**Background**

A maker of plasma etch tools drives one chamber electrode from two fixed-frequency 50 Ω generators, 3.2 MHz at 5 kW and 40.68 MHz at 3 kW. The plasma's impedance shifts with every recipe. They need a dual-frequency RF match network that hangs under the chamber, matches both generators and feeds both frequencies to the electrode.

**Goals**

- Full power on both inputs at once, continuously. The load is 10 to 40 Ω with 0 to −100 Ω reactance at 3.2 MHz, and 3 to 20 Ω with 0 to −20 Ω at 40.68 MHz.
- Tunes itself. Any setting to any other within 5 s; settings still known after a power cut.
- At most a thousandth of either generator's power reaches the other input.
- Two people hang it. Any one handhold bears the whole unit.
- Opens the generators' interlock loop when it is not home on the chamber, when the RF space is opened, or when it overheats.

**Constraints**

- 400 a year.
- At most 260 mm wide, 570 mm long and 520 mm high, ready for use; at most 22 kg.
- Room air at 10 to 40 °C; no cooling water. Vents admit no 12 mm test finger.
- 24 V DC, 6 A at most. HN jacks for RF, five-pin A-coded M12 fieldbus, D-sub 9 service port, M6 ground.
- The unit slides on lengthwise, rear first. The chamber has two headed 10 mm studs, 100 mm apart. Its coaxial socket takes a 20 mm rod inside a 70 mm sleeve, midway between the studs and 105 mm from the mounting face. Plugging in takes up to 100 N on the rod.
- Forward of the studs the chamber has a hole for a loose 10 mm pin (465 mm forward, 62 mm off centre; pin head 16 x 3 mm) and an M6 thread (460 mm forward, 26 mm off centre, same side).
- The maker builds RF power equipment in a sheet-metal and machine shop. No moulds or dedicated press tools; assembly by hand.

## Design

Directions are given with the mounting plate down, as the unit is built on the bench. In use it hangs the other way up.

## Decisions

**1. Currents and voltages come first.**
- At 3.2 MHz (LF), 5 kW into 10 Ω is √(5000/10) = 22 A. Strays at the output may raise the coil's current to about 30 A, an estimate to be tested.
- At 40.68 MHz (HF), 3 kW into 3 Ω is 32 A.
- The output sees 22.4 × 1.41 × 100 Ω = 3.2 kV peak of LF.
- I keep at least 1 mm of air per kV peak.

**2. Each branch has a load capacitor to ground, a series coil and a series tune capacitor.** The LF coil must cover 100 Ω of load, 25 Ω for the match and 99 Ω of the tune capacitor at its 500 pF end: 224 Ω, or 11.2 µH. I provide 11.7 µH with filter and straps. The same sum at HF needs 84 Ω; 0.38 µH, output strap included, gives 97 Ω.

**3. The four variable capacitors are vacuum types.** The LF tune capacitor sees 31.6 A peak × 215 Ω = 6.8 kV, about 7.8 kV with strays. At 30 A its lower end stands 42 A peak × 215 Ω = 9 kV from ground, the load's share included. An air capacitor with 7 mm gaps needs 0.4 m² for 500 pF. With 100 mm square plates, 1 mm thick, that is 40 gaps and 320 mm of length; the vacuum one is 73 mm across and 140 mm long. It is tested at 15 kV and works at up to 9 kV.

**4. Two tuned circuits keep the generators apart.** A coil and 33 pF in parallel block HF on the LF branch. At the HF input, 0.36 µH and 6800 pF in series resonate at 3.2 MHz and short what LF arrives. That is at most 3.2 kV / 497 Ω = 6.4 A peak, or 4.5 A rms. HF adds 387 V / 92 Ω = 4.2 A, so the 10 A mica capacitor carries 6.2 A.

**5. The tune pair sets the width.** Across the case lie 13.5 mm of air, the 73 mm LF capacitor, 24 mm, the 55 mm HF capacitor and 10.5 mm: 176 mm inside, 180 mm outside. The pair stands 6 mm off centre to give the larger one its gap. A grounded deck 325 mm up parts the RF room from motors and electronics. The tune capacitors hang from it on 30 mm steatite posts.

**6. The LF coil lies along the case.** Standing, its 200 mm former would exceed the 157 mm between the plate and the bolt heads under the load capacitors. The case would grow by at least 43 mm, and the plate would close the coil's bore. Lying, the bore faces the front vent. PEEK combs between PEI cheeks hold the turns, since I expect about 130 °C there.

**7. Air carries the heat.** I expect up to 750 W of RF loss, nearly all below the deck. One 120 mm fan should move about 130 m³/h through the vents: 750 W / 44 W/K is a 17 K rise, so 57 °C on a 40 °C day. A second fan serves the upper room. Outer vents have 3.6 mm holes, the rear hood 8 mm.

**8. Stepper motors turn the capacitors.** Ten turns in 5 s is 120 rpm. The screws need 0.2 N m; the motors give 0.42 N m. Multi-turn absolute encoders keep the position through a power cut. Oldham couplings take up misalignment, and PEEK shafts isolate the live tune capacitors. A sensor at each input reads current and voltage, and the control board steps the capacitors from their ratio and phase.

**9. The plate hooks on before anything is screwed.** With four screws from below, two people would hold 20 kg while finding threads. Instead, two forks run under the stud heads as the output plugs in. A lined bush guides the loose pin, and one captive M6 screw clamps the front. The plate is 8 mm 6061 with two 5.5 mm pockets, which save 0.7 kg. I budget 20 kg, below the limit. A 36 mm ledge runs along its left side.

**10. The plugging force bypasses the copper strap.** The rod's shoulder pushes a PTFE insulator against the rear panel, on a ring of 359 mm²: 0.3 MPa at 100 N.

**11. The four handles fold.** Fixed ones with the same reach would make the unit 180 + 2 × 78.5 = 337 mm wide. Folded, each stands out 13 mm, and its two lugs 25 mm. Opened to 92°, the arms rest on ledges in the base. With 196 N on one grip, the ledges take 196 × 60 / 6.5 = 1.8 kN and each 6 mm pivot 0.8 kN. That bends the pivot to about 180 MPa, or twice that with the hand at one end of the grip, in class 12.9 steel. With the plate down, the load would fold an open handle and trap fingers, so a 6 mm pin through the lugs and both arms locks it. The pin takes 196 × 60 / 12 = 980 N, half of it at each arm, 8.7 mm from the middle of the lug. That bends it to 490 × 8.7 / 21.2 = 200 MPa, or twice that with the hand at one end, in hardened stainless steel. It leaves 33 mm for the fingers, and parks in a second pair of holes in the lugs. An 8 mm deep pocket in each base saves the pin's 37 g, to keep the unit within 20 kg.

**12. Interlock contacts lie in series.** Plunger switches sense both side panels and the chamber, and a thermostat opens at 70 °C. A relay on the board drops if supply, controller or a fan fails. The top cover has no switch, since only 24 V lies between it and the shelf; the RF feeds below are closed in their sensor housings.

## Making

- **Vented sheet and both side panels, 5052, 2 mm:** turret punched and bent, with webs of at least 1.6 mm and bend reliefs.
- **Plain sheet, 5052, 2 mm:** laser cut and bent. Clinch nuts give threads; a conductive conversion coat keeps the joints earthed.
- **Plate, guards, sensor housings and covers, handle bases and arms, combs, cheeks:** milled, with round pocket corners.
- **Bars, blocks, handle grips:** sawn from stock section and drilled in jigs.
- **Rods, posts, bushes, collar, insulator:** turned from bar.
- **Coils:** copper tube or wire, wound, pressed flat at the ends, pierced and silvered. Tubes need drain holes for the bath.
- **Straps:** laser-cut copper with rounded corners, tumbled and silvered.
- **Boards, harnesses:** FR4 boards etched and reflow soldered; wires cut, then crimped or soldered.
- **Bought:** capacitors, motors, couplings, fans, connectors, switches, standoffs, handle pins, fasteners.

## Assembly

1. Press bush and liner into the plate. Build the former into the LF coil, screw it down and add the front panel.
2. On the bench, load the deck with divider, capacitors, drives, side switches, sensor housings, straps, small coils and filter. Lower it in and bolt up the LF coil.
3. Plug the jacks into the loose feed rods, then tighten the rods. Close the sensors.
4. Add rear panel, fans and output.
5. Add right panel, coil shield, output bracket, shelf with control board, and control panel.
6. Lay the harnesses through the open left side and top. Trim filter and trap by spreading their turns.
7. Fit guards, top cover, hood, left panel and handles.
8. Zero the encoders, null the sensors and test at full power.

## Check against the brief

| Target | Verdict |
|---|---|
| LF load range, 5 kW | Not yet sure: tune 231 to 452 pF of 500, load 500 to 1990 pF, more with strays, of 4000; but 11.7 µH is an estimate only 0.5 µH above the need, so the coil must be measured in its case and rewound closer, on new combs, if short; power to be tested |
| HF load range, 3 kW | Covered by calculation: tune 46 to 74 pF of 100, load 139 to 353 pF of 500; HF tune capacitor sees 3.8 + 3.2 = 7.0 kV of 9, before strays; power to be tested |
| Any setting within 5 s | To be tested; torque margin 2.1 at standstill, to be checked on the motor's curve at 120 rpm |
| Settings kept after a power cut | Met by the encoders |
| A thousandth between inputs | To be tested after trimming |
| Two people hang it | To be tested: about 10 kg each, but one holds the front alone while the other locks it |
| Whole unit on one handhold | To be tested either way up, with the handle pinned: pivots and pin hold by calculation; arms, screws and side panel are not yet proven |
| 100 N on the rod | To be tested: the pressure on the panel is low, but the insulator's 4 mm disc also bends |
| Interlock | Contacts provided, but the board's relay isn't in the model yet; the buyer must name a chamber face for the docking switch, which is then to be tested there |
| 260 x 570 x 520 mm | Met: 241 x 515 x 470 mm, handles folded |
| 22 kg | Not shown: 20 kg is a budget; all parts and wiring must be summed, and the first unit weighed |
| 40 °C air, no water | To be tested |
| 12 mm finger | Met: largest vent hole 8 mm |
| 24 V, 6 A | Met: 85 W / 24 V = 3.5 A |
| Connectors | Met: HN, M12, D-sub 9, M6 |
| 400 a year, no moulds or press tools | No such tools needed; assembly hours to be worked out |
| Chamber fit | To be tested: the nominal sizes match, but the forks leave only 0.1 mm a side and the pressed liner about 0.05 mm, 465 mm apart; the chamber's tolerances must be asked for |

Trade-offs I accept, save the two hazards marked open:
- Below about 9 Ω the LF branch cannot take 5 kW at every reactance.
- One person must hold the front until the other has tightened the lock screw, and again before it is loosened. The fitting instructions must say so. Open: the front needs a catch, unless the buyer agrees to this.
- Filter and trap are trimmed by hand.
- The shelf comes out before a motor does.
- After a capacitor change, bolts are torqued and sensors nulled again.
- The handle pins go in by hand. With the plate down, a handle without its pin still folds and can trap fingers, so the fitting instructions must say that every handle is pinned before the unit is lifted. Open: a self-closing latch must replace the pin if the buyer refuses it.

design.py (build123d, millimetres) builds the pieces and their assembly, and ends with product, the parts list, where each made piece names the folder of its shop programs. Its other words: bodies: what moves as one, the first standing still; joins: how the copies of a body hold; joints: a tree, each at 0 in the pose drawn; holds_by: the pair that keeps a setting, or hand, or load; lifted: off the floor for this move; flexible: thin and springy; stops: copies that meet at the end of a range; order: each copy with the way it comes from, and how far; show: about six seconds of the product at work; comes_out: pulls right out; part_of: the larger machine; yearly: how many are made in a year; spec: the ratings, loads, sizes and flows of such a product; harnesses: wires and cables with their ends, holds and runs, cut to length. Part 1 of 3:

FILE: design.py
"""Dual-frequency RF matching network, 3.2 MHz 5 kW and 40.68 MHz 3 kW, standing upside down on its mounting plate.

Each branch runs: HN jack, sensor, load capacitor to ground, series coil, tune capacitor, common output.
A tuned circuit in each keeps the other frequency from its generator.
"""
import math

from build123d import *


X, Y, Z = Vector(1, 0, 0), Vector(0, 1, 0), Vector(0, 0, 1)
UP, DOWN = (Align.CENTER, Align.CENTER, Align.MIN), (Align.CENTER, Align.CENTER, Align.MAX)
SIDES = LEFT, RIGHT = -1, 1  # the low-frequency (LF) branch lies left, the high-frequency (HF) one right

# Holes by thread size
CLEAR = {3: 3.4, 4: 4.5, 5: 5.5, 6: 6.6}
CLINCH = {3: (4.2, 6.3, 1.5), 4: (5.4, 7.9, 2), 5: (6.4, 8.7, 2)}  # hole, body, height
SINK = {3: (3.4, 6.7), 4: (4.5, 9)}  # hole, countersink
UNC_4_40 = (2.845, 0.635)  # diameter and pitch of a D-sub's screw locks

# Case; its sheets share one origin, under the middle of the front face
WIDTH, LENGTH, HEIGHT = 180, 420, 470
T = 2  # all sheet is bent to an inner radius of its thickness
RELIEF = 2.5 * T
LIP, EDGE = 20, 11  # a flange and its screw line, from the outer corner
HALF, INNER = WIDTH / 2, WIDTH / 2 - T
SEAM_Z, COVER_Z = 390, HEIGHT - 2 * T
DECK_Z, SHELF_Z, SHELF_Y = 325, 425, (24, 394)
BAFFLE_Y, BAFFLE_Z = 179, (240, 310)
SHIELD_Y, SHIELD_Z = 305, (20, 130)
BRACKET_Y, BRACKET_Z = 344, (20, 58)
DIVIDER_Y = (12, 192)
BAR, BAR_L = 10, 84  # square bar under the cover's front edge
BLOCK = (10, 20, 6)  # block behind the seam

# Vents: hole, holes in a line, their pitch, lines, their spacing
GRILLE, GRILLE_Z = (3.6, 31, 5.2, 25, 5.2), 131
TOP_VENT, TOP_VENT_Y = (3.6, 28, 5.5, 29, 4.75), 96
SIDE_VENT, SIDE_VENT_AT = (3.6, 21, 5.5, 8, 4.75), (198, 265)
SCREEN_VENT, SCREEN_SIZE, SCREEN_GAP = (8, 15, 10, 13, 8.7), (140, 172), 5
FAN_VENT, SHELF_VENT = (8, 10, 10, 11, 8.7), (8, 10, 10, 9, 8.7)

# Mounting plate. The unit slides along y onto the chamber: its output plugs in as the forks run under the heads of two 10 mm studs.
# Last, the chamber's loose 10 mm pin is pushed through the bush, and the captive lock screw clamps the tab
PLATE_T, PLATE_R = 8, 8
PLATE_X, PLATE_Y = (-126, HALF + 1), (-3, LENGTH + 8)
TAB_X, TAB_Y = 12, -48
TONGUE_X, TONGUE_Y = 70, LENGTH + 42
FORK_X, FORK_L, FORK_W, FORK_R = 50, 22, 10.2, 5
POCKET_W, POCKET_R, POCKET_DEPTH, POCKETS = 134, 12, 5.5, [(37, 209), (227, 397)]  # inside, to keep the unit within 20 kg
LOCK_AT, LOCK_LIFT, LOCK_L, LOCK_NECK = (26, -20), 9, 16, PLATE_T + 0.5
BUSH_AT, BUSH_D, BUSH_H, BUSH_SEAT, BUSH_SPIGOT, BUSH_BORE = (62, -25), 26, 30, 25, 7.5, 22
BUSH_GRIP, LINER_GRIP = 0.06, 0.1  # interference
BUSH_LIP = (21, 1.5)  # bore and depth of the lip that keeps the liner in
LINER_BORE, LINER_RECESS = 10.2, (17, 3)  # for the loose pin and its head
TAB_HOLES = [(BUSH_AT[0] + s * 16, BUSH_AT[1] - s * 10) for s in SIDES]

# Folding handles
HANDLE_Y, PIVOT_Z = (88, LENGTH - 88), 194
HANDLE_L, HANDLE_T, HANDLE_BELOW, HANDLE_ABOVE = 138, 13, 24, 34
HANDLE_HOLES, HANDLE_SINK = [(x, 6) for x in (-32, 0, 32)], (9.5, 6)
HANDLE_POCKET, HANDLE_POCKET_Y, HANDLE_POCKET_DEPTH = (108, 16, 4), 22, 8  # makes up for the weight of the pin
PIVOT_D, SHOULDER, PIVOT_THREAD, PIVOT_THREAD_L = 6, 20, 5, 9.5  # ISO 7379
ARM_L, ARM_W, ARM_T, ARM_BORE, WAVE_GAP = 60, 12, 9.4, PIVOT_D + 0.1, 0.7
PIVOT_SUNK = SHOULDER - ARM_T - WAVE_GAP  # the shoulder bears in the base, and keeps bending off the thread
GRIP_W, GRIP_L = 24, HANDLE_L - 2 * ARM_T
HANDLE_TAP, HANDLE_SWING = 12, 92
DROOP = math.radians(HANDLE_SWING - 90)
LEDGE = round((ARM_W + HANDLE_T * math.sin(DROOP)) / 2 / math.cos(DROOP), 2)  # the arms come down on it when the handle stands out
HANDLE_POSE = [0, 0, 6, 0]
CATCH_D, CATCH_R, CATCH_L, CATCH_LUG = 6, 12, HANDLE_L + 6, (8, 28, 12)  # a pin through two lugs and both arms locks the handle open
CATCH_Y, CATCH_Z = (-CATCH_R * math.sin(DROOP), -13), HANDLE_T / 2 + CATCH_R * math.cos(DROOP)  # heights: locking, parked

# Front panel, x and z
JACK_X, JACK_Z, JACK_THREAD, JACK_WASHER = 68, 377, 16, 0.8
GUARD_W, GUARD_T, GUARD_ABOVE, GUARD_BELOW = 38, 16, 39, 22
GUARD_WALL, GUARD_POCKET, GUARD_BORE, GUARD_MOUTH, GUARD_CORNER = 2, 7, 26, 20, 7
GUARD_HOLES, GUARD_SLOT = [(s * 11.5, 27) for s in SIDES], (24, 3)
STUD_AT, BUS_AT, POWER_AT, FUSE_AT, DSUB_AT = (-73, 454), (-52, 447), (-32, 415), (-3, 402), (24, 416)
BUS_THREAD, POWER_THREAD, FUSE_THREAD, DSUB_POSTS, DSUB_CUT = 16, 16, 12, 25, (19.7, 11.2)
SWITCH_X, SWITCH_Z, STATUS_X, STATUS_CUT = (-15, -4, 7), 446, 58, (6, 12)
LAMPS_AT, LAMPS_CUT = (-20, 363), (7, 26)

# Input sensors
SENSOR_W, SENSOR_L, SENSOR_H, SENSOR_NOTCH = 26, 76, 62, (14, 20)
SENSOR_AXIS = JACK_Z - DECK_Z - T
TROUGH, SENSOR_WALL = 18, 12  # 50 ohms round the feed rod
FEED_Y, FEED_D, FEED_TOP, FEED_PIN, FEED_TAP = 56, 8, JACK_Z + 5, 4, 10
FEED_LEAD_IN, TOMMY_D, TOMMY_Z = 6.5, 3, 18  # a tommy bar holds the rod while its screw is tightened
BAND = (3.3, 5, 0.55)  # spring band on the jack's pin: its groove's root and width, its free height
FEED_BUSH_D, FEED_BUSH_H, PTFE_PLAY = 20, 8, 0.3
LID_HOLES = [(s * 9.5, y) for s in SIDES for y in (6, SENSOR_L - 6)]
FOOT_HOLES = [(0, 26), (0, SENSOR_L - 6)]
LID_TAP, FOOT_TAP = 6, 8
LID_H, LID_POCKET, LID_DEPTH, SENSOR_PLUG_Y, SENSOR_PLUG_HOLE = 6, (23, 56, 4.5), 4.8, 60, 12

# Capacitors and their drives
CAP_X, LOAD_Y, TUNE_X, TUNE_Y = 44, 128, 6, 270  # the tune pair stands off centre, to give the larger one its air gap
CAP, BIG_CAP, CAP_TURNS = (55, 115), (73, 140), 10
CAP_CIRCLE, CAP_SHAFT, CAP_SHAFT_L, SHAFT_HOLE, SHAFT_PLAY = 40, 6, 20, 26, 0.03
CAP_TAP, PRESSURE_T, LOCK_T, CONICAL_T = 8, 3, 1.6, 1  # depth of their threads; the washers of the RF joints
POST_D, POST_L = 16, 30  # ceramic standoffs
TUNE_Z = DECK_Z - POST_L - T
MOTOR_S, MOTOR_L, MOTOR_HOLES, MOTOR_PILOT, MOTOR_SHAFT, MOTOR_SHAFT_L = 42.3, 40, 31, 22, 5, 18  # NEMA 17
COUPLING_D, COUPLING_L, COUPLING_HUB, SHAFT_GAP = 20, 30, 11.5, 8  # each shaft ends within its hub
COUPLING_Z, COUPLING_SCREWS = DECK_Z + CAP_SHAFT_L + SHAFT_GAP / 2, [s * (COUPLING_L - COUPLING_HUB) / 2 for s in SIDES]
MOTOR_Z = COUPLING_Z + SHAFT_GAP / 2 + MOTOR_SHAFT_L
BRIDGE_L, BRIDGE_W = 144, 56
SLEEVE_Z, SLEEVE_D, SLEEVE_L, SLEEVE_DEPTH = TUNE_Z + 5, 10, 35, 16
CLAMP_D, CLAMP_L, CLAMP_SEAT, SLIT, SLIT_L = 24, 9, 3, 1, 12
EXTENSION_L = DECK_Z + CAP_SHAFT_L - SLEEVE_Z

# Coils: stock, wall, radius, pitch, turns, tails up to their holes, flat, hole, hole from the end, twist of the flats
STRAP_W, STRAP_T, LUG_HOLE, DRAIN = 20, 0.8, 9, 2  # thin straps and wide holes take up the scatter of coils and capacitors
LF_STRAP_Z, HF_STRAP_Z = DECK_Z - BIG_CAP[1] - STRAP_T, DECK_Z - CAP[1] - STRAP_T
LF_FOOT, HF_FOOT = TUNE_Z - BIG_CAP[1], TUNE_Z - CAP[1]
COIL_POST_L = HF_STRAP_Z - HF_FOOT
LF_TUBE, LF_WALL, LF_R, LF_PITCH, LF_TURNS = 8, 0.8, 58, 10.5, 16  # from one 6 m length
COMB_Y, COMB_ANGLES = 123, (150, 30, 270)  # along the winding from its start; the first comb's slots are centred
LF_Y, LF_Z, LF_FLAT = COMB_Y - ((LF_TURNS - 1) / 2 + COMB_ANGLES[0] / 360) * LF_PITCH, 88, 2 * LF_WALL
LF_TAILS, LUG_X = (84, 45), -LF_R - LF_WALL
LUGS = [(LF_Y, LF_Z + LF_TAILS[0]), (LF_Y + LF_TURNS * LF_PITCH, LF_Z - LF_TAILS[1])]
LF_COIL = (LF_TUBE, LF_WALL, LF_R, -LF_PITCH, LF_TURNS, LF_TAILS, 22, 6.4, 7)
HF_TUBE, HF_WALL, HF_R, HF_PITCH, HF_TURNS = 12, 1, 25, 17, 2
HF_TAIL = math.sqrt(TUNE_X ** 2 + (TUNE_Y - LOAD_Y) ** 2 - (HF_TURNS * HF_PITCH) ** 2) / 2
HF_SKEW = math.atan2(HF_TURNS * HF_PITCH, 2 * HF_TAIL) - math.atan2(TUNE_X, TUNE_Y - LOAD_Y)
HF_COIL = (HF_TUBE, HF_WALL, HF_R, HF_PITCH, HF_TURNS, (HF_TAIL, HF_TAIL), 40, 8, 10)
TRAP_WIRE, TRAP_R, TRAP_PITCH, TRAP_TURNS, TRAP_CAP = 4, 12, 6, 5, (20, 20)  # in series they short 3.2 MHz at the HF input
TRAP_X, TRAP_Y, TRAP_Z = EDGE - T / 2, FEED_Y - TRAP_TURNS * TRAP_PITCH, HF_STRAP_Z + TRAP_CAP[1]
TRAP_TAIL, TRAP_FLAT = (JACK_X - TRAP_X) / 2, 0.4 * TRAP_WIRE
TRAP_COIL = (TRAP_WIRE, 0, TRAP_R, TRAP_PITCH, TRAP_TURNS, (TRAP_TAIL, TRAP_TAIL), 18, 4.3, 5)  # 0.36 uH
FILTER_R, FILTER_TAIL, FILTER_SWING, FILTER_CAP = 21, 49, -120, (30, 48)  # in parallel they keep 40.68 MHz from the LF coil
FILTER_TURNS = 5 - math.atan2(FILTER_TAIL, FILTER_R) / math.pi  # both tails end on the capacitor's axis
FILTER_Z = LF_FOOT - COIL_POST_L - LF_FLAT - FILTER_CAP[1]
FILTER_COIL = (LF_TUBE, LF_WALL, FILTER_R, (FILTER_CAP[1] + LF_FLAT) / FILTER_TURNS, FILTER_TURNS, (FILTER_TAIL, FILTER_TAIL), 24, 6.4, 7, 90)  # 0.47 uH

# Former of the LF coil: three combs between two cheeks; heights count from the coil's axis
COMB_W, COMB_H, COMB_L, COMB_SLOT, COMB_SHIFT = 12, 25, 180, LF_TUBE + 0.4, LF_PITCH / 3
COMB_TOP, COMB_SCREW, COMB_TAP, CHEEK_SINK = LF_R + 2, 44, 13, (9, 5)
COMB_ROOT = round(math.sqrt((LF_R - LF_TUBE / 2) ** 2 - (COMB_W / 2) ** 2), 2)
CHEEK_W, CHEEK_T, CHEEK_FOOT, CHEEK_WINDOW, CHEEK_SCREW_X, CHEEK_TAP = 92, 10, PLATE_T - LF_Z, 50, 30, 10

# Coaxial output in the rear panel
OUTPUT_Z, OUTPUT_Y = 105, BRACKET_Y + POST_L + 2 * T
ROD_D, ROD_L, ROD_NOSE, ROD_TAP, NECK_D = 20, 26, 3, 14, 16
ROD_KEY, ROD_SOCKET, ROD_PILOT = 6, 5, 6.5  # hexagon socket by which it is tightened
RING, RING_Z = (68.8, 6, 1.2), 22  # spring band round the collar, for the return current
COLLAR_D, COLLAR_BORE, COLLAR_L, COLLAR_FLANGE, COLLAR_T, COLLAR_CIRCLE = 70, 60, 30, 94, 6, 82
DISC_D, DISC_T, HUB_D, HUB_L = 64, 4, 30, 14
NECK_L, OUTPUT_POST_L = HUB_L + PTFE_PLAY, LENGTH - OUTPUT_Y - PTFE_PLAY  # the insulator lies between rod and post, and takes the plugging force
OUTPUT_PLATE, OUTPUT_TAIL, POST_SPREAD = (132, 124), 50, 54

# Fans and hood
HOOD_W, HOOD_DEPTH = 132, 47
HOOD_Z = (190, COVER_Z + T)  # lower end
FAN_Z, FAN_S, FAN_T, FAN_HOLES, FAN_BORE, FAN_HUB = (256, 402), 120, 38, 105, 115.6, 54

# Control board and wiring
BOARD_T, BOARD_LIFT = 1.6, 12
BOARD_Z = SHELF_Z + T + BOARD_LIFT
BOARD_OUTLINE = [(-26, 3), (64, 3), (64, 42), (54, 42), (54, 254), (-54, 254), (-54, 42), (-26, 42)]
BOARD_HOLES = [(-20, 34), (48, 34)] + [(s * 48, y) for s in SIDES for y in (135, 248)]
SOCKET_X, SOCKET_Y = 47, 247  # the rows of sockets along the sides and the rear
GROMMET_HOLE, GROMMET_X, GROMMET_Y = 16, 69, {"sensor": 60, "panel": 90, "load": 175, "tune": 220}
REAR_GROMMET_X, REAR_GROMMET_Y, FAN_GROMMET_HOLE = 14, 305, 8
FAN_PLUG_X, FAN_PLUG_Y = 32, LENGTH + 4
TIES = {"serial": Pos(42, 52, SHELF_Z), "lamps": Pos(18, 52, SHELF_Z),
        "fans": Pos(-REAR_GROMMET_X, 365, SHELF_Z), "interlock": Pos(REAR_GROMMET_X, 335, SHELF_Z)}
TIE_HOLES = [(s * 4, 0) for s in SIDES]  # a cable tie goes round the web between them

# Interlock loop: a switch at each side panel, one toward the chamber, and a thermostat
INTERLOCK_THREAD, INTERLOCK_BUSH, INTERLOCK_D, INTERLOCK_L = 10, 6, 14, 20
PLUNGER_D, PLUNGER_TIP, PLUNGER_TRAVEL, PLUNGER_PRESSED = 5, 12, 5, 3.5  # it switches at 2
INTERLOCK_X, INTERLOCK_Y, INTERLOCK_Z, CARRIER_W = INNER - PLUNGER_TIP + PLUNGER_PRESSED, 345, 357, 22
LOOP_X, LOOP_Y, LOOP_TIE_Z = -62, 400, 180  # where its wires go down the rear panel
STAT_Z, STAT_H, STAT_EAR, STAT_HOLES = 140, 11, 0.7, [(s * 12, 0) for s in SIDES]
INTERLOCK_TABS, STAT_TABS = (2.8, 0.5, 7, 4 - INTERLOCK_L, -10), (6.3, 0.8, 12, STAT_H, 9)  # width, thickness, pitch, root, length


def seats(way, points):
    """Places on a face that looks along way."""
    return [Plane(p, x_dir=Y if way.X else X, z_dir=way).location for p in points]


def on_front(*points):
    return seats(-Y, [(x, 0, z) for x, z in points])


def around(places, points, lift=0):
    return [at * Pos(x, y, lift) for at in places for x, y in points]


def raised(places, lift):
    return around(places, [(0, 0)], lift)


def behind(places, grip=2 * T):
    """The far side of what a screw clamps."""
    return [at * Pos(0, 0, -grip) * Rot(180, 0, 0) for at in places]


def square(pitch):
    return [(a * pitch / 2, b * pitch / 2) for a in SIDES for b in SIDES]


def on_sides(points, sides=SIDES):
    return [at for s in sides for at in seats(X * s, [(s * HALF, y, z) for y, z in points])]


def clamp_seat(d, z):
    """Where the screw of a slit hub bears."""
    return seats(X, [(CLAMP_SEAT, d / 2 - 3.5, z)])[0]


def of_side(side, places):
    return [at for at in places if at.position.X * side > 0]


# Where the units sit
JACKS = on_front(*[(s * JACK_X, JACK_Z) for s in SIDES])
SENSORS = [Pos(s * JACK_X, T, DECK_Z + T) for s in SIDES]
PAIRS = [Pos(0, LOAD_Y), Pos(TUNE_X, TUNE_Y)]
AXES = around(PAIRS, [(s * CAP_X, 0) for s in SIDES])
DRIVES = [at * Rot(0, 0, 0 if at.position.X > 0 else 180) for at in AXES]  # clamp screws look outward
HANDLES = [Plane((s * HALF, y, PIVOT_Z), Y * s, X * s).location for s in SIDES for y in HANDLE_Y]
PIVOTS = raised(HANDLES, HANDLE_T / 2)
BAILS = [at * Rot(angle, 0, 0) for at, angle in zip(PIVOTS, HANDLE_POSE)]
ARM_FACES = [Rot(0, 90 * s, 0) * Pos(0, 0, GRIP_L / 2) for s in SIDES]
FANS = [Plane((0, LENGTH + FAN_T, z), X * s, -Y).location for s, z in zip(SIDES, FAN_Z)]  # leads toward each other
OUTPUT = seats(Y, [(0, LENGTH, OUTPUT_Z)])
COMBS = [Pos(0, COMB_Y, LF_Z) * Rot(0, -angle, 0) * Plane((0, 0, 0), Y * way, -X).location for angle, way in zip(COMB_ANGLES, (1, -1, 1))]
CHEEKS = [Plane((0, COMB_Y + s * COMB_L / 2, LF_Z), X * -s, Y * s).location for s in SIDES]
INTERLOCKS = raised(on_sides([(INTERLOCK_Y, INTERLOCK_Z)]), INTERLOCK_X - HALF) + seats(Y, [(LOOP_X, LENGTH, OUTPUT_Z)])
THERMOSTAT, LOOP_TIE = (seats(-Y, [(LOOP_X, LENGTH - T, z)]) for z in (STAT_Z, LOOP_TIE_Z))
DECK_GROMMET, DECK_TIE = ([Pos(LOOP_X, y, DECK_Z + T)] for y in (LOOP_Y, LOOP_Y - 24))
SHELF_GROMMETS = [Pos(s * x, y, SHELF_Z + T) for s in SIDES
                  for x, y in [(GROMMET_X, y) for y in GROMMET_Y.values()] + [(REAR_GROMMET_X, REAR_GROMMET_Y)]]
FAN_GROMMET = seats(Y, [(0, LENGTH, DECK_Z + 8.5)])
SEAM_BLOCKS = on_front(*[(s * 43, SEAM_Z) for s in SIDES])

# Where the screws sit, named by the outer piece and the one that they go into
SIDE_FRONT = on_sides([(EDGE, z) for z in (40, 90, 300, DECK_Z + EDGE)])
SIDE_CONTROL = on_sides([(EDGE, z) for z in (409, 448)])
SIDE_REAR = on_sides([(LENGTH - EDGE, z) for z in (40, 90, 245, 300, DECK_Z + EDGE, 394, 450)])
SIDE_DECK = on_sides([(60 + 50 * k, DECK_Z + EDGE) for k in range(7)])
SIDE_SHELF = on_sides([(y, SHELF_Z + EDGE) for y in (40, 157, 312)] + [(y, COVER_Z - 7) for y in (32, 384)])
SIDE_BAFFLE = on_sides([(BAFFLE_Y - EDGE, z) for z in (250, 300)], [RIGHT])
SIDE_SHIELD = on_sides([(SHIELD_Y - EDGE, z) for z in (36, 86)])
SIDE_BRACKET = on_sides([(BRACKET_Y + EDGE, z) for z in (29, 49)])
SIDE_COVER = seats(Z, [(s * (HALF - EDGE), 25 + 63.5 * k, HEIGHT) for s in SIDES for k in range(7)])
HANDLE_SIDE = around(HANDLES, HANDLE_HOLES)
FRONT_DECK = on_front(*[(x, DECK_Z + EDGE) for x in (-77, -26, 26, 77)])
GRILLE_SCREWS = [(s * (GRILLE[3] - 1) * GRILLE[4] / 2, GRILLE_Z + k * (GRILLE[1] - 1) * GRILLE[2] / 2) for s in SIDES for k in (-1, 0, 1)]
FRONT_SCREEN = on_front(*GRILLE_SCREWS)
BLOCK_HOLES, BAR_HOLES = [(0, s * 4.75) for s in SIDES], [(s * 36, 0) for s in SIDES]
FRONT_BLOCK = around(SEAM_BLOCKS, BLOCK_HOLES)
COVER_BAR = on_front((0, COVER_Z - BAR / 2))
CONTROL_BAR = around(COVER_BAR, BAR_HOLES)
GUARD_CONTROL = around(JACKS, GUARD_HOLES)
DSUB_CONTROL = around(on_front(DSUB_AT), [(s * DSUB_POSTS / 2, 0) for s in SIDES])
# The screws below, behind and within
PLATE_FRONT = seats(-Z, [(x, EDGE, 0) for x in (-60, 0, 60)])
PLATE_REAR = seats(-Z, [(x, LENGTH - EDGE, 0) for x in (-60, 0, 60)])
PLATE_SIDE = seats(-Z, [(s * (HALF - EDGE), 60 + 100 * k, 0) for s in SIDES for k in range(4)])
PLATE_CHEEK = seats(-Z, [(a * CHEEK_SCREW_X, COMB_Y + b * (COMB_L + CHEEK_T) / 2, 0) for a in SIDES for b in SIDES])
CHEEK_HOLES = [tuple(at.position)[:2] for at in PolarLocations(COMB_SCREW, len(COMBS), 90)]
REAR_DECK = seats(Y, [(at.position.X, LENGTH, at.position.Z) for at in FRONT_DECK[1:3]])
HOOD_REAR = seats(Y, [(s * (HOOD_W / 2 - T + EDGE), LENGTH + T, z) for s in SIDES for z in (210, 320, 430)])
FAN_REAR = behind(around(FANS, square(FAN_HOLES)), -FAN_T)
STAT_REAR = around(THERMOSTAT, STAT_HOLES)
COLLAR_HOLES = square(COLLAR_CIRCLE / math.sqrt(2))
COLLAR_REAR = around(OUTPUT, COLLAR_HOLES)
DECK_DIVIDER = seats(Z, [(TRAP_X, y, DECK_Z + T) for y in (25, 70, 182)])
DIVIDER_BAFFLE = seats(-X, [(-T / 2, at.position.Y, at.position.Z) for at in SIDE_BAFFLE])
DECK_SENSOR = behind(around(SENSORS, FOOT_HOLES), T)
CAP_HOLES = square(CAP_CIRCLE / math.sqrt(2))
DECK_CAP, STRAP_CAP = around(AXES[:2], CAP_HOLES, DECK_Z + T), around(AXES[2:], CAP_HOLES, TUNE_Z + T)
DECK_POST = around(AXES[2:], [(0, s * POST_SPREAD) for s in SIDES], DECK_Z + T)
BRACKET_POST = seats(-Y, [(0, BRACKET_Y, sum(BRACKET_Z) / 2)])
STRAP_POST = behind(DECK_POST + BRACKET_POST, POST_L + 2 * T)
BRIDGES = raised(PAIRS, DECK_Z + T)
BRIDGE_HOLES = [(a * (BRIDGE_L / 2 - 8), b * (BRIDGE_W / 2 - T + EDGE)) for a in SIDES for b in SIDES]
BRIDGE_DECK = around(BRIDGES, BRIDGE_HOLES, T)
CARRIER_DECK = seats(Z, [(s * 30, INTERLOCK_Y, DECK_Z + 2 * T) for s in SIDES])
DIVIDER_TRAP = seats(Z, [(TRAP_X, TRAP_Y, TRAP_Z + T)])
STRAP_FEED = seats(-Z, [(-JACK_X, FEED_Y, LF_STRAP_Z), (JACK_X, FEED_Y, HF_STRAP_Z)])
STRAP_LOAD = seats(-Z, [(-CAP_X, LOAD_Y, LF_STRAP_Z), (CAP_X, LOAD_Y, HF_STRAP_Z)])
STRAP_COIL = seats(-X, [(LUG_X - STRAP_T, y, z) for y, z in LUGS])
LINK_FILTER = behind(raised(AXES[2:3], FILTER_Z), LF_FLAT + STRAP_T)
STRAP_ROD = seats(-Y, [(0, OUTPUT_Y - T, OUTPUT_Z)])
SHELF_STANDOFF = seats(-Z, [(x, y, SHELF_Z) for x, y in BOARD_HOLES])


# Features; each works on the piece that is being built

def vent(pattern, u, v, without=()):
    """The holes of a staggered field about u, v; its lines run along v."""
    d, count, pitch, lines, spacing = pattern
    points = [(u + (i - (lines - 1) / 2) * spacing, v + (j - (count - 1 - i % 2) / 2) * pitch)
              for i in range(lines) for j in range(count - i % 2)]
    return [Wire.make_circle(d / 2, Plane(p)) for p in points if all(math.dist(p, q) > 1.2 * pitch for q in without)]


def sheet(plane, u, v, holes=()):
    """A flat rectangle of sheet that rises from the plane."""
    rim = Wire.make_polygon([(u[0], v[0]), (u[1], v[0]), (u[1], v[1]), (u[0], v[1])])
    extrude(plane * Face(rim, holes), T, dir=plane.z_dir)


def flange(start, end, back, way, reach=LIP, t=T):
    """A square bend with its reliefs. Its outer corner runs from start to end; the sheet lies toward back, the flange toward way."""
    start, run = Vector(start), Vector(end) - Vector(start)
    along, relief = run.normalized(), RELIEF * t / T
    plane = Plane(start, x_dir=back, z_dir=back.cross(way))
    with BuildSketch(plane) as zone:
        Rectangle(relief, t, align=Align.MIN)
    with BuildSketch(plane) as section:
        Polygon((0, 0), (relief, 0), (relief, t), (t, t), (t, reach), (0, reach), align=None)
        fillet(section.vertices().sort_by_distance((t, t, 0))[0], t)
        fillet(section.vertices().sort_by_distance((0, 0, 0))[0], 2 * t)
    extrude(Pos(-along * relief) * zone.sketch, run.length + 2 * relief, dir=along, mode=Mode.SUBTRACT)
    extrude(section.sketch, run.length, dir=along)


def pierce(places, d):
    """Holes through the sheets under these seats."""
    with Locations(places):
        Cylinder(d / 2, 2 * T, align=DOWN, mode=Mode.SUBTRACT)


def round_bar(d, start, end, mode=Mode.ADD):
    with Locations((0, 0, start)):
        Cylinder(d / 2, end - start, align=UP, mode=mode)


def hexagon(flats, start, end, mode=Mode.ADD):
    with BuildSketch(Plane.XY.offset(start)) as section:
        RegularPolygon(flats / 2, 6, major_radius=False)
    extrude(section.sketch, end - start, mode=mode)


def clamp_hub(d, bore, length, z=0):
    """A slit hub about z, which an M3 screw draws shut."""
    with Locations((0, 0, z)):
        Cylinder(d / 2, length)
        Cylinder(bore / 2, length, mode=Mode.SUBTRACT)
        Box(SLIT, d, length, align=(Align.CENTER, Align.MIN, Align.CENTER), mode=Mode.SUBTRACT)
    with Locations(clamp_seat(d, z)):
        for hole, start in ((5.8, 0), (3.2, -CLAMP_SEAT), (3, -d)):
            round_bar(hole, start, d, Mode.SUBTRACT)


def rims(part, end):
    """The round edges at the lower (0) or upper (-1) end, from the smallest."""
    return part.edges().filter_by(GeomType.CIRCLE).group_by(Axis.Z)[end].sort_by(SortBy.RADIUS)


# The case

def make_mounting_plate():
    (x0, x1), (y0, y1) = PLATE_X, PLATE_Y
    with BuildPart() as plate:
        with BuildSketch() as outline:
            Polygon((x0, y0), (TAB_X, y0), (TAB_X, TAB_Y), (x1, TAB_Y), (x1, y1),
                    (TONGUE_X, y1), (TONGUE_X, TONGUE_Y), (-TONGUE_X, TONGUE_Y), (-TONGUE_X, y1), (x0, y1), align=None)
            fillet(outline.vertices(), PLATE_R)
            with Locations([(s * FORK_X, TONGUE_Y) for s in SIDES]):
                SlotCenterToCenter(2 * FORK_L, FORK_W, rotation=90, mode=Mode.SUBTRACT)
            fillet(outline.vertices().group_by(Axis.Y)[-1].sort_by(Axis.X)[1:-1], FORK_R)
        extrude(amount=PLATE_T)
        with BuildSketch(Plane.XY.offset(PLATE_T)):
            for a, b in POCKETS:
                with Locations((0, (a + b) / 2)):
                    RectangleRounded(POCKET_W, b - a, POCKET_R)
        extrude(amount=-POCKET_DEPTH, mode=Mode.SUBTRACT)
        with Locations(PLATE_FRONT + PLATE_REAR + PLATE_SIDE + PLATE_CHEEK):
            CounterSinkHole(SINK[4][0] / 2, SINK[4][1] / 2, counter_sink_angle=90)
        for d, points in ((BUSH_SEAT, [BUSH_AT]), (6, [LOCK_AT]), (3, TAB_HOLES)):
            with Locations(points):
                Hole(d / 2)
    return plate.part


def end_flanges(y, way, z0, z1):
    for s in SIDES:
        flange((s * INNER, y, z0), (s * INNER, y, z1), X * -s, way)


def make_front_panel():
    with BuildPart() as panel:
        sheet(Plane.XZ.offset(-T), (-INNER, INNER), (PLATE_T, SEAM_Z), vent(GRILLE, 0, GRILLE_Z, GRILLE_SCREWS))
        end_flanges(0, Y, PLATE_T + RELIEF, SEAM_Z)
        flange((RELIEF - INNER, 0, PLATE_T), (INNER - RELIEF, 0, PLATE_T), Z, Y)
        pierce(FRONT_DECK + FRONT_SCREEN + FRONT_BLOCK, CLEAR[4])
        pierce(SIDE_FRONT + raised(PLATE_FRONT, -PLATE_T), CLINCH[4][0])
        pierce(JACKS, JACK_THREAD + 1)
        with Locations(on_front(LAMPS_AT)):
            Box(*LAMPS_CUT, 2 * T, mode=Mode.SUBTRACT)
    return panel.part


def make_control_panel():
    with BuildPart() as panel:
        sheet(Plane.XZ.offset(-T), (-INNER, INNER), (SEAM_Z + 0.2, COVER_Z + T))
        end_flanges(0, Y, SEAM_Z + 0.2, COVER_Z - 0.5)
        pierce(FRONT_BLOCK + CONTROL_BAR, CLEAR[4])
        pierce(SIDE_CONTROL + GUARD_CONTROL, CLINCH[4][0])
        pierce(DSUB_CONTROL, CLEAR[3])
        pierce(on_front(*[(x, SWITCH_Z) for x in SWITCH_X]), 5)
        for at, d in ((STUD_AT, 6), (BUS_AT, BUS_THREAD + 0.2), (POWER_AT, POWER_THREAD + 0.2), (FUSE_AT, FUSE_THREAD + 0.2)):
            pierce(on_front(at), d)
        for at, size in ((DSUB_AT, DSUB_CUT), (DSUB_AT, (DSUB_POSTS, CLEAR[3])), ((STATUS_X, SWITCH_Z), STATUS_CUT)):
            with Locations(on_front(at)):
                Box(*size, 2 * T, mode=Mode.SUBTRACT)
    return panel.part


def make_rear_panel():
    with BuildPart() as panel:
        sheet(Plane.XZ.offset(-LENGTH), (-INNER, INNER), (PLATE_T, COVER_Z - T), [w for z in FAN_Z for w in vent(FAN_VENT, 0, z)])
        end_flanges(LENGTH, -Y, PLATE_T + RELIEF, COVER_Z - T)
        flange((RELIEF - INNER, LENGTH, PLATE_T), (INNER - RELIEF, LENGTH, PLATE_T), Z, -Y)
        flange((LIP - INNER, LENGTH, COVER_Z), (INNER - LIP, LENGTH, COVER_Z), -Z, -Y)
        pierce(REAR_DECK + around(LOOP_TIE, TIE_HOLES), CLEAR[4])
        pierce(STAT_REAR, CLINCH[3][0])
        pierce(SIDE_REAR + HOOD_REAR + COLLAR_REAR + FAN_REAR + raised(PLATE_REAR, -PLATE_T), CLINCH[4][0])
        pierce(FAN_GROMMET, FAN_GROMMET_HOLE)
        pierce(INTERLOCKS[2:], INTERLOCK_THREAD + 0.2)
        pierce(OUTPUT, COLLAR_BORE)
    return panel.part


def make_side_panel(side):
    x = side * HALF
    with BuildPart() as panel:
        sheet(Plane.YZ.offset(min(x, side * INNER)), (0, LENGTH), (PLATE_T, HEIGHT), vent(SIDE_VENT, *SIDE_VENT_AT) if side == RIGHT else ())
        flange((x, RELIEF, HEIGHT), (x, LENGTH - RELIEF, HEIGHT), -Z, X * -side)
        flange((x, LIP + RELIEF, PLATE_T), (x, LENGTH - LIP - RELIEF, PLATE_T), Z, X * -side)
        pierce(SIDE_FRONT + SIDE_CONTROL + SIDE_REAR + SIDE_DECK + SIDE_SHELF + SIDE_BAFFLE + SIDE_SHIELD + SIDE_BRACKET, CLEAR[4])
        pierce(raised(PLATE_SIDE, -PLATE_T), CLINCH[4][0])
        pierce(HANDLE_SIDE, CLINCH[5][0])
        with Locations(SIDE_COVER):
            CounterSinkHole(SINK[3][0] / 2, SINK[3][1] / 2, T, 90)
    return panel.part


def make_top_cover():
    with BuildPart() as cover:
        sheet(Plane.XY.offset(COVER_Z), (T - INNER, INNER - T), (T, LENGTH), vent(TOP_VENT, 0, TOP_VENT_Y))
        pierce(SIDE_COVER, CLINCH[3][0])
    return cover.part


def make_fan_hood():
    x, y, (z0, z1) = HOOD_W / 2, LENGTH + HOOD_DEPTH, HOOD_Z
    with BuildPart() as hood:
        sheet(Plane.XZ.offset(-y), (-x, x), HOOD_Z, [w for z in FAN_Z for w in vent(FAN_VENT, 0, z)])
        for s, z in zip(SIDES, HOOD_Z):
            flange((RELIEF - x, y, z), (x - RELIEF, y, z), Z * -s, -Y, HOOD_DEPTH - 0.5)
            sheet(Plane.XY.offset(min(z, z - s * T)), (T + 0.5 - x, x - T - 0.5), (LENGTH + 0.5, y - RELIEF))
        for s in SIDES:
            flange((s * x, y, z0 + RELIEF), (s * x, y, z1 - RELIEF), X * -s, -Y, HOOD_DEPTH)
            sheet(Plane.YZ.offset(min(s * x, s * (x - T))), (LENGTH + RELIEF, y - RELIEF), HOOD_Z)  # closes the corners
            flange((s * (x - T), LENGTH, z0 + RELIEF), (s * (x - T), LENGTH, z1 - RELIEF), Y, X * s)
        pierce(HOOD_REAR, CLEAR[4])
    return hood.part


def make_inner_screen():
    w, h = SCREEN_SIZE
    with BuildPart() as screen:
        sheet(Plane.XZ.offset(-2 * T - SCREEN_GAP), (-w / 2, w / 2), (GRILLE_Z - h / 2, GRILLE_Z + h / 2), vent(SCREEN_VENT, 0, GRILLE_Z))
        pierce(raised(FRONT_SCREEN, -SCREEN_GAP), CLINCH[4][0])
    return screen.part


def make_tapped_bar(size, holes):
    with BuildPart() as bar:
        Box(*size, align=DOWN)
        with Locations(holes):
            Hole(2)
    return bar.part


def make_cover_bar():
    return make_tapped_bar((BAR_L, BAR, BAR), BAR_HOLES)


def make_seam_block():
    return make_tapped_bar(BLOCK, BLOCK_HOLES)


def guard_pocket():
    """The recess round the jack."""
    x, foot = GUARD_W / 2 - GUARD_WALL, GUARD_WALL - GUARD_BELOW
    with BuildSketch() as pocket:
        with BuildLine():
            Polyline((-x, 14), (-x, foot), (x, foot), (x, 14))
            ThreePointArc((x, 14), (0, 21), (-x, 14))
        make_face()
        chamfer(pocket.vertices().group_by(Axis.Y)[0], GUARD_CORNER - 1)
        fillet(pocket.vertices(), 7.5)
    return pocket.sketch


def make_input_guard():
    pocket = Pos(0, 0, GUARD_T) * guard_pocket()
    with BuildPart() as guard:
        with BuildSketch() as outline:
            with Locations((0, (GUARD_ABOVE - GUARD_BELOW) / 2)):
                Rectangle(GUARD_W, GUARD_ABOVE + GUARD_BELOW)
            chamfer(outline.vertices().group_by(Axis.Y)[0], GUARD_CORNER)
            fillet(outline.vertices(), 2)
        extrude(amount=GUARD_T)
        extrude(pocket, GUARD_POCKET, dir=-Z, mode=Mode.SUBTRACT)
        with Locations((0, -GUARD_BELOW, GUARD_T)):
            Box(GUARD_MOUTH, 4 * GUARD_WALL, GUARD_POCKET, align=DOWN, mode=Mode.SUBTRACT)
        with BuildSketch(Plane.YZ), Locations((0, GUARD_T - GUARD_POCKET + GUARD_SLOT[1] / 2)):
            SlotOverall(*GUARD_SLOT)
        extrude(amount=GUARD_W, both=True, mode=Mode.SUBTRACT)
        Hole(GUARD_BORE / 2)
        with Locations(GUARD_HOLES):
            Hole(CLEAR[4] / 2)
    return guard.part


def make_locating_bush():
    with BuildPart() as bush:
        round_bar(BUSH_D, 0, BUSH_H)
        round_bar(BUSH_SEAT + BUSH_GRIP, -BUSH_SPIGOT, 0)
        chamfer(rims(bush, 0) + rims(bush, -1), 0.5)
        Hole(BUSH_LIP[0] / 2)
        round_bar(BUSH_BORE, -BUSH_SPIGOT, BUSH_H - BUSH_LIP[1], Mode.SUBTRACT)
    return bush.part


def make_bush_liner():
    with BuildPart() as liner:
        round_bar(BUSH_BORE + LINER_GRIP, -BUSH_SPIGOT, BUSH_H - BUSH_LIP[1])
        chamfer(rims(liner, 0), 0.5)
        round_bar(BUSH_LIP[0] - LINER_GRIP, 0, BUSH_H)
        with Locations((0, 0, BUSH_H)):
            CounterBoreHole(LINER_BORE / 2, LINER_RECESS[0] / 2, LINER_RECESS[1])
    return liner.part


# Handles

def handle_outline():
    with BuildSketch() as outline, Locations((0, (HANDLE_ABOVE - HANDLE_BELOW) / 2)):
        RectangleRounded(HANDLE_L, HANDLE_ABOVE + HANDLE_BELOW, 1)
    return outline.sketch


def make_handle_base():
    outline = handle_outline()
    with BuildPart() as base:
        extrude(outline, HANDLE_T)
        with Locations([(s * (GRIP_L - CATCH_LUG[0]) / 2, sum(CATCH_Y) / 2, HANDLE_T) for s in SIDES]):
            Box(*CATCH_LUG, align=UP)
        fillet(base.edges().filter_by(Axis.X).group_by(Axis.Z)[-1], 4)
        with Locations(seats(X, [(0, y, CATCH_Z) for y in CATCH_Y])):
            round_bar(CATCH_D + 0.2, -HANDLE_L / 2, HANDLE_L / 2, Mode.SUBTRACT)
        with BuildSketch(Plane.XY.offset(HANDLE_T)), Locations((0, HANDLE_POCKET_Y)):
            RectangleRounded(*HANDLE_POCKET)
        extrude(amount=-HANDLE_POCKET_DEPTH, mode=Mode.SUBTRACT)
        with Locations([(s * HANDLE_L / 2, HANDLE_ABOVE - LEDGE) for s in SIDES]):
            Box(2 * ARM_T, 2 * HANDLE_ABOVE, HANDLE_T, align=UP, mode=Mode.SUBTRACT)
        with Locations([(x, y, HANDLE_T) for x, y in HANDLE_HOLES]):
            CounterBoreHole(CLEAR[5] / 2, HANDLE_SINK[0] / 2, HANDLE_SINK[1])
        with Locations([Pos(0, 0, HANDLE_T / 2) * at for at in ARM_FACES]):
            round_bar(PIVOT_D, -PIVOT_SUNK, 0, Mode.SUBTRACT)
            round_bar(PIVOT_THREAD, -PIVOT_SUNK - HANDLE_TAP, 0, Mode.SUBTRACT)
    return base.part


def make_handle_arm():
    with BuildPart() as arm:
        with BuildSketch(), Locations((0, ARM_L / 2)):
            SlotCenterToCenter(ARM_L, ARM_W, rotation=90)
        extrude(amount=ARM_T)
        Hole(ARM_BORE / 2)
        with Locations((0, CATCH_R)):
            Hole(CATCH_D / 2 + 0.2)
        with Locations((0, ARM_L)):
            Hole(CLEAR[4] / 2)
    return arm.part


def make_handle_grip():
    with BuildPart() as grip:
        with BuildSketch(Plane.YZ):
            SlotOverall(GRIP_W, HANDLE_T)
        extrude(amount=GRIP_L / 2, both=True)
        with Locations(ARM_FACES):
            Hole(2, HANDLE_TAP)
    return grip.part


# Chassis within

def make_deck():
    x = INNER - RELIEF
    with BuildPart() as deck:
        sheet(Plane.XY.offset(DECK_Z), (-x, x), (T, LENGTH - T))
        flange((-x, T, DECK_Z), (x, T, DECK_Z), Y, Z)
        for s in SIDES:
            flange((s * INNER, LIP + RELIEF, DECK_Z), (s * INNER, LENGTH - LIP - RELIEF, DECK_Z), X * -s, Z)
            flange((s * 15, LENGTH - T, DECK_Z), (s * x, LENGTH - T, DECK_Z), -Y, Z, LIP - T)  # the fans' leads pass between
        pierce(SIDE_DECK + FRONT_DECK + REAR_DECK + BRIDGE_DECK + CARRIER_DECK, CLINCH[4][0])
        pierce(DECK_GROMMET, GROMMET_HOLE)
        pierce(DECK_DIVIDER + DECK_SENSOR + DECK_CAP + DECK_POST + around(DECK_TIE, TIE_HOLES), CLEAR[4])
        pierce(raised(AXES, DECK_Z + T), SHAFT_HOLE)
        pierce(around(SENSORS, [(0, FEED_Y - T)]), TROUGH)
    return deck.part


def make_shelf():
    with BuildPart() as shelf:
        sheet(Plane.XY.offset(SHELF_Z), (-INNER, INNER), SHELF_Y, vent(SHELF_VENT, 0, LOAD_Y))
        for s in SIDES:
            flange((s * INNER, SHELF_Y[0], SHELF_Z), (s * INNER, SHELF_Y[1], SHELF_Z), X * -s, Z, COVER_Z - SHELF_Z - 0.5)
        pierce(SIDE_SHELF, CLINCH[4][0])
        pierce(SHELF_STANDOFF, CLEAR[3])
        pierce(SHELF_GROMMETS, GROMMET_HOLE)
        pierce(around(TIES.values(), TIE_HOLES, T), CLEAR[4])
    return shelf.part


def make_divider():
    x, (y0, y1), step = -T / 2, DIVIDER_Y, 2 * TRAP_Y - DIVIDER_Y[0]
    with BuildPart() as divider:
        sheet(Plane.YZ.offset(x), DIVIDER_Y, (TRAP_Z, DECK_Z))
        sheet(Plane.YZ.offset(x), (step + RELIEF, y1), (HF_STRAP_Z, TRAP_Z))
        for a, b in ((y0, LOAD_Y - 40), (LOAD_Y + 40, y1)):  # clear of the capacitor
            flange((x, a, DECK_Z), (x, b, DECK_Z), -Z, X)
        flange((x, y0, TRAP_Z), (x, step, TRAP_Z), Z, X)  # grounds the trap
        pierce(DECK_DIVIDER, CLINCH[4][0])
        pierce(DIVIDER_BAFFLE + DIVIDER_TRAP, CLEAR[4])
    return divider.part


def cross_wall(x0, y, z, way):
    """A channel from x0 to the right side panel."""
    sheet(Plane.XZ.offset(-max(y, y + T * way.Y)), (x0, INNER), z)
    for x, back in ((x0, X), (INNER, -X)):
        flange((x, y, z[0]), (x, y, z[1]), back, way)


def make_baffle():
    with BuildPart() as baffle:
        cross_wall(T / 2, BAFFLE_Y, BAFFLE_Z, -Y)
        pierce(SIDE_BAFFLE + DIVIDER_BAFFLE, CLINCH[4][0])
    return baffle.part


def make_coil_shield():
    with BuildPart() as shield:
        cross_wall(-INNER, SHIELD_Y, SHIELD_Z, -Y)
        pierce(SIDE_SHIELD, CLINCH[4][0])
    return shield.part


def make_output_bracket():
    with BuildPart() as bracket:
        cross_wall(-INNER, BRACKET_Y, BRACKET_Z, Y)
        pierce(SIDE_BRACKET, CLINCH[4][0])
        pierce(BRACKET_POST, CLEAR[4])
    return bracket.part


def make_motor_bridge():
    x, y, top = BRIDGE_L / 2, BRIDGE_W / 2, MOTOR_Z - DECK_Z - T
    motors = [Pos(s * CAP_X, 0, top) for s in SIDES]
    with BuildPart() as bridge:
        sheet(Plane.XY.offset(top - T), (-x, x), (-y, y))
        for s in SIDES:
            flange((-x, s * y, top), (x, s * y, top), Y * -s, -Z, top)
            flange((-x, s * (y - T), 0), (x, s * (y - T), 0), Z, Y * s)
        pierce(motors, MOTOR_PILOT + 0.2)
        pierce(around(motors, square(MOTOR_HOLES)), CLEAR[3])
        pierce(around([Pos()], BRIDGE_HOLES, T), CLEAR[4])
    return bridge.part


def make_switch_carrier():
    y0, y1 = INTERLOCK_Y - CARRIER_W / 2, INTERLOCK_Y + CARRIER_W / 2
    x, z = INTERLOCK_X, DECK_Z + T
    with BuildPart() as carrier:
        sheet(Plane.XY.offset(z), (-x, x), (y0, y1))
        for s in SIDES:
            flange((s * x, y0, z), (s * x, y1, z), X * -s, Z, INTERLOCK_Z + CARRIER_W / 2 - z)
        pierce(CARRIER_DECK, CLEAR[4])
        pierce(INTERLOCKS, INTERLOCK_THREAD + 0.2)
    return carrier.part


def make_insulating_shaft():
    with BuildPart() as shaft:
        round_bar(SLEEVE_D, 0, SLEEVE_L)
        round_bar(CAP_SHAFT - SHAFT_PLAY, SLEEVE_L, EXTENSION_L)
        chamfer(rims(shaft, 0) + rims(shaft, -1), 0.5)
        round_bar(CAP_SHAFT, 0, SLEEVE_DEPTH, Mode.SUBTRACT)
        Box(SLIT, SLEEVE_D, SLIT_L, align=UP, mode=Mode.SUBTRACT)
    return shaft.part


def make_control_board():
    with BuildPart() as board:
        with BuildSketch() as outline:
            Polygon(*BOARD_OUTLINE, align=None)
            fillet(outline.vertices(), 2)
        extrude(amount=BOARD_T)
        with Locations(BOARD_HOLES):
            Hole(1.6)
    return board.part


# The RF path

def sensor_trough():
    with BuildSketch() as trough, Locations((0, SENSOR_WALL)):
        RectangleRounded(TROUGH, FEED_Y - T + TROUGH / 2 - SENSOR_WALL, 4.5, align=(Align.CENTER, Align.MIN))
    return trough.sketch


def make_sensor_housing():
    feed, trough = FEED_Y - T, Pos(0, 0, SENSOR_H) * sensor_trough()
    with BuildPart() as housing:
        Box(SENSOR_W, SENSOR_L, SENSOR_H, align=(Align.CENTER, Align.MIN, Align.MIN))
        Box(SENSOR_W, *SENSOR_NOTCH, align=(Align.CENTER, Align.MIN, Align.MIN), mode=Mode.SUBTRACT)  # clears the deck's flange
        extrude(trough, SENSOR_H - SENSOR_AXIS + TROUGH / 2, dir=-Z, mode=Mode.SUBTRACT)
        with Locations(seats(-Z, [(0, feed, 0)])):
            CounterBoreHole(TROUGH / 2, FEED_BUSH_D / 2, FEED_BUSH_H)
        with Locations(seats(-Y, [(0, 0, SENSOR_AXIS)])):
            Hole(JACK_THREAD / 2, SENSOR_WALL + 5)
        with Locations([(x, y, SENSOR_H) for x, y in LID_HOLES]):
            Hole(1.5, LID_TAP)
        with Locations(FOOT_HOLES):
            Hole(2, FOOT_TAP)
    return housing.part


def make_sensor_board():
    with BuildPart() as board:
        with BuildSketch(), Locations((0, SENSOR_L / 2)):
            RectangleRounded(SENSOR_W + 2, SENSOR_L - 2, 2)
        extrude(amount=BOARD_T)
        with Locations(LID_HOLES):
            Hole(1.6)
    return board.part


def make_sensor_cover():
    with BuildPart() as cover:
        with BuildSketch(), Locations((0, SENSOR_L / 2)):
            RectangleRounded(SENSOR_W, SENSOR_L - 2, 2)
        extrude(amount=LID_H)
        with BuildSketch(), Locations((0, SENSOR_L / 2)):
            RectangleRounded(*LID_POCKET)
        extrude(amount=LID_DEPTH, mode=Mode.SUBTRACT)
        for d, points in ((CLEAR[3], LID_HOLES), (SENSOR_PLUG_HOLE, [(0, SENSOR_PLUG_Y)])):
            with Locations(points):
                Hole(d / 2)
    return cover.part


def make_feed_rod(strap_z):
    length = FEED_TOP - strap_z - STRAP_T
    with BuildPart() as rod:
        round_bar(FEED_D, 0, length)
        Hole(2, FEED_TAP)
        with Locations(seats(-Y, [(0, -FEED_D / 2, length - FEED_TOP + JACK_Z)])):
            CounterSinkHole(FEED_PIN / 2, FEED_LEAD_IN / 2, counter_sink_angle=90)
        with Locations(seats(Y, [(0, 0, TOMMY_Z)])):
            Hole(TOMMY_D / 2)
    return rod.part


def make_tube(outer, bore, length):
    with BuildPart() as tube:
        round_bar(outer, 0, length)
        Hole(bore / 2)
    return tube.part


def make_feed_bush():
    return make_tube(FEED_BUSH_D - PTFE_PLAY, FEED_D + PTFE_PLAY, FEED_BUSH_H)


def make_coil_post():
    return make_tube(POST_D, CLEAR[6], COIL_POST_L)


def coil_tail(d, wall, length, flat, hole, end):
    """A straight tail along z, its end pressed flat and pierced."""
    thick, wide = (2 * wall, math.pi * (d - wall) / 2 + wall) if wall else (0.4 * d, 1.96 * d)
    neck = length - flat - 1.2 * d
    with BuildPart() as tail:
        round_bar(d, 0, neck)
        with BuildSketch(Plane.XY.offset(neck)):
            Circle(d / 2)
        with BuildSketch(Plane.XY.offset(length - flat)) as pressed:
            SlotOverall(wide, thick, rotation=90)
        loft()
        extrude(pressed.sketch, flat)
        if wall:
            round_bar(d - 2 * wall, 0, neck, Mode.SUBTRACT)
            with Locations(seats(X, [(0, 0, length - flat - 2 * d)])):
                Hole(DRAIN / 2)  # lets the plating bath out
        with Locations(seats(X, [(0, 0, length - end)])):
            Hole(hole / 2)
    return tail.part


def make_coil(d, wall, r, pitch, turns, tails, flat, hole, end, twist=0):
    arcs = math.ceil(4 * turns)
    share = turns / arcs
    with BuildPart() as arc:
        with BuildLine():
            Helix(abs(pitch), abs(pitch) * share, r)
        with BuildSketch(Plane.XZ), Locations((r, 0)):
            Circle(d / 2)
            if wall:
                Circle(d / 2 - wall, mode=Mode.SUBTRACT)
        sweep(is_frenet=True)
    turn = arc.part if pitch > 0 else arc.part.mirror(Plane.XY)
    first, last = (Rot(0, 0, twist) * coil_tail(d, wall, length + end, flat, hole, end) for length in tails)
    with BuildPart() as coil:
        with Locations([Location((0, 0, k * share * pitch), 360 * k * share) for k in range(arcs)]):
            add(turn)
        add(Plane((r, 0, 0), X, -Y) * first)
        add(Rot(0, 0, 360 * turns) * (Plane((r, 0, pitch * turns), X, Y) * last))
    return coil.part

def make_coil_comb(shift):
    with BuildPart() as comb:
        with Locations((0, 0, COMB_TOP)):
            Box(COMB_L, COMB_W, COMB_H, align=DOWN)
        with Locations((shift, 0, COMB_ROOT)), GridLocations(LF_PITCH, 0, LF_TURNS, 1):
            Box(COMB_SLOT, COMB_W, COMB_H, align=UP, mode=Mode.SUBTRACT)
        with Locations(seats(X, [(s * COMB_L / 2, 0, COMB_SCREW) for s in SIDES])):
            Hole(2.5, COMB_TAP)
    return comb.part


def make_coil_cheek():
    x, top = CHEEK_W / 2, COMB_SCREW + 8
    with BuildPart() as cheek:
        with BuildSketch() as outline:
            Polygon((-x, CHEEK_FOOT), (x, CHEEK_FOOT), (x, -COMB_W), (COMB_W, top), (-COMB_W, top), (-x, -COMB_W), align=None)
            fillet(outline.vertices(), 4)
        extrude(amount=CHEEK_T)
        Hole(CHEEK_WINDOW / 2)  # lets the air through the coil
        with Locations([(x, y, CHEEK_T) for x, y in CHEEK_HOLES]):
            CounterBoreHole(CLEAR[5] / 2, CHEEK_SINK[0] / 2, CHEEK_SINK[1])
        with Locations(seats(Y, [(s * CHEEK_SCREW_X, CHEEK_FOOT, CHEEK_T / 2) for s in SIDES])):
            Hole(2, CHEEK_TAP)
    return cheek.part


def make_lf_strap():
    x, y, z = -JACK_X - STRAP_W / 2, LF_Y - STRAP_W / 2, LF_STRAP_Z + STRAP_T
    with BuildPart() as strap:
        with BuildSketch(Plane.XY.offset(LF_STRAP_Z)) as outline:
            Polygon((x, y), (LUG_X, y), (LUG_X, LOAD_Y - 15), (15 - CAP_X, LOAD_Y - 15), (15 - CAP_X, LOAD_Y + 15), (x, LOAD_Y + 15), align=None)
            fillet(outline.vertices().sort_by_distance((LUG_X, y, 0))[1:], 5)
        extrude(amount=STRAP_T)
        flange((LUG_X, y, z), (LUG_X, y + STRAP_W, z), -X, -Z, z - LUGS[0][1] + STRAP_W / 2, STRAP_T)
        fillet(strap.edges().filter_by(Axis.X).group_by(Axis.Z)[0], 5)
        pierce(STRAP_FEED, CLEAR[4])
        pierce(STRAP_LOAD + STRAP_COIL, LUG_HOLE)
    return strap.part


def make_filter_link():
    (y, z), r, x, top = LUGS[1], STRAP_W / 2, LUG_X - STRAP_T, FILTER_Z - LF_FLAT
    with BuildPart() as link:
        with Locations((x, TUNE_Y, top)):
            Box(TUNE_X - CAP_X + r - x, STRAP_W, STRAP_T, align=(Align.MIN, Align.CENTER, Align.MAX))
        fillet(link.edges().filter_by(Axis.Z).group_by(Axis.X)[-1], 8)  # round against corona
        flange((x, TUNE_Y - r, top), (x, TUNE_Y + r, top), X, -Z, 5, STRAP_T)
        with BuildSketch(Plane.YZ.offset(x)) as leg:
            Polygon((y - r, z - r), (TUNE_Y + r, z - r), (TUNE_Y + r, top - 5), (TUNE_Y - r, top - 5), (TUNE_Y - r, z + r), (y - r, z + r), align=None)
            fillet(leg.vertices().sort_by(Axis.Y)[:4], 8)
        extrude(amount=STRAP_T)
        pierce(LINK_FILTER + STRAP_COIL, LUG_HOLE)
    return link.part


def make_hf_strap():
    feed, load = Vector(JACK_X, FEED_Y), Vector(CAP_X, LOAD_Y)
    with BuildPart() as strap:
        with BuildSketch(Plane.XY.offset(HF_STRAP_Z)):
            SlotCenterPoint((feed + load) / 2, load, STRAP_W)
        extrude(amount=STRAP_T)
        pierce(STRAP_FEED, CLEAR[4])
        pierce(STRAP_LOAD, LUG_HOLE)
    return strap.part
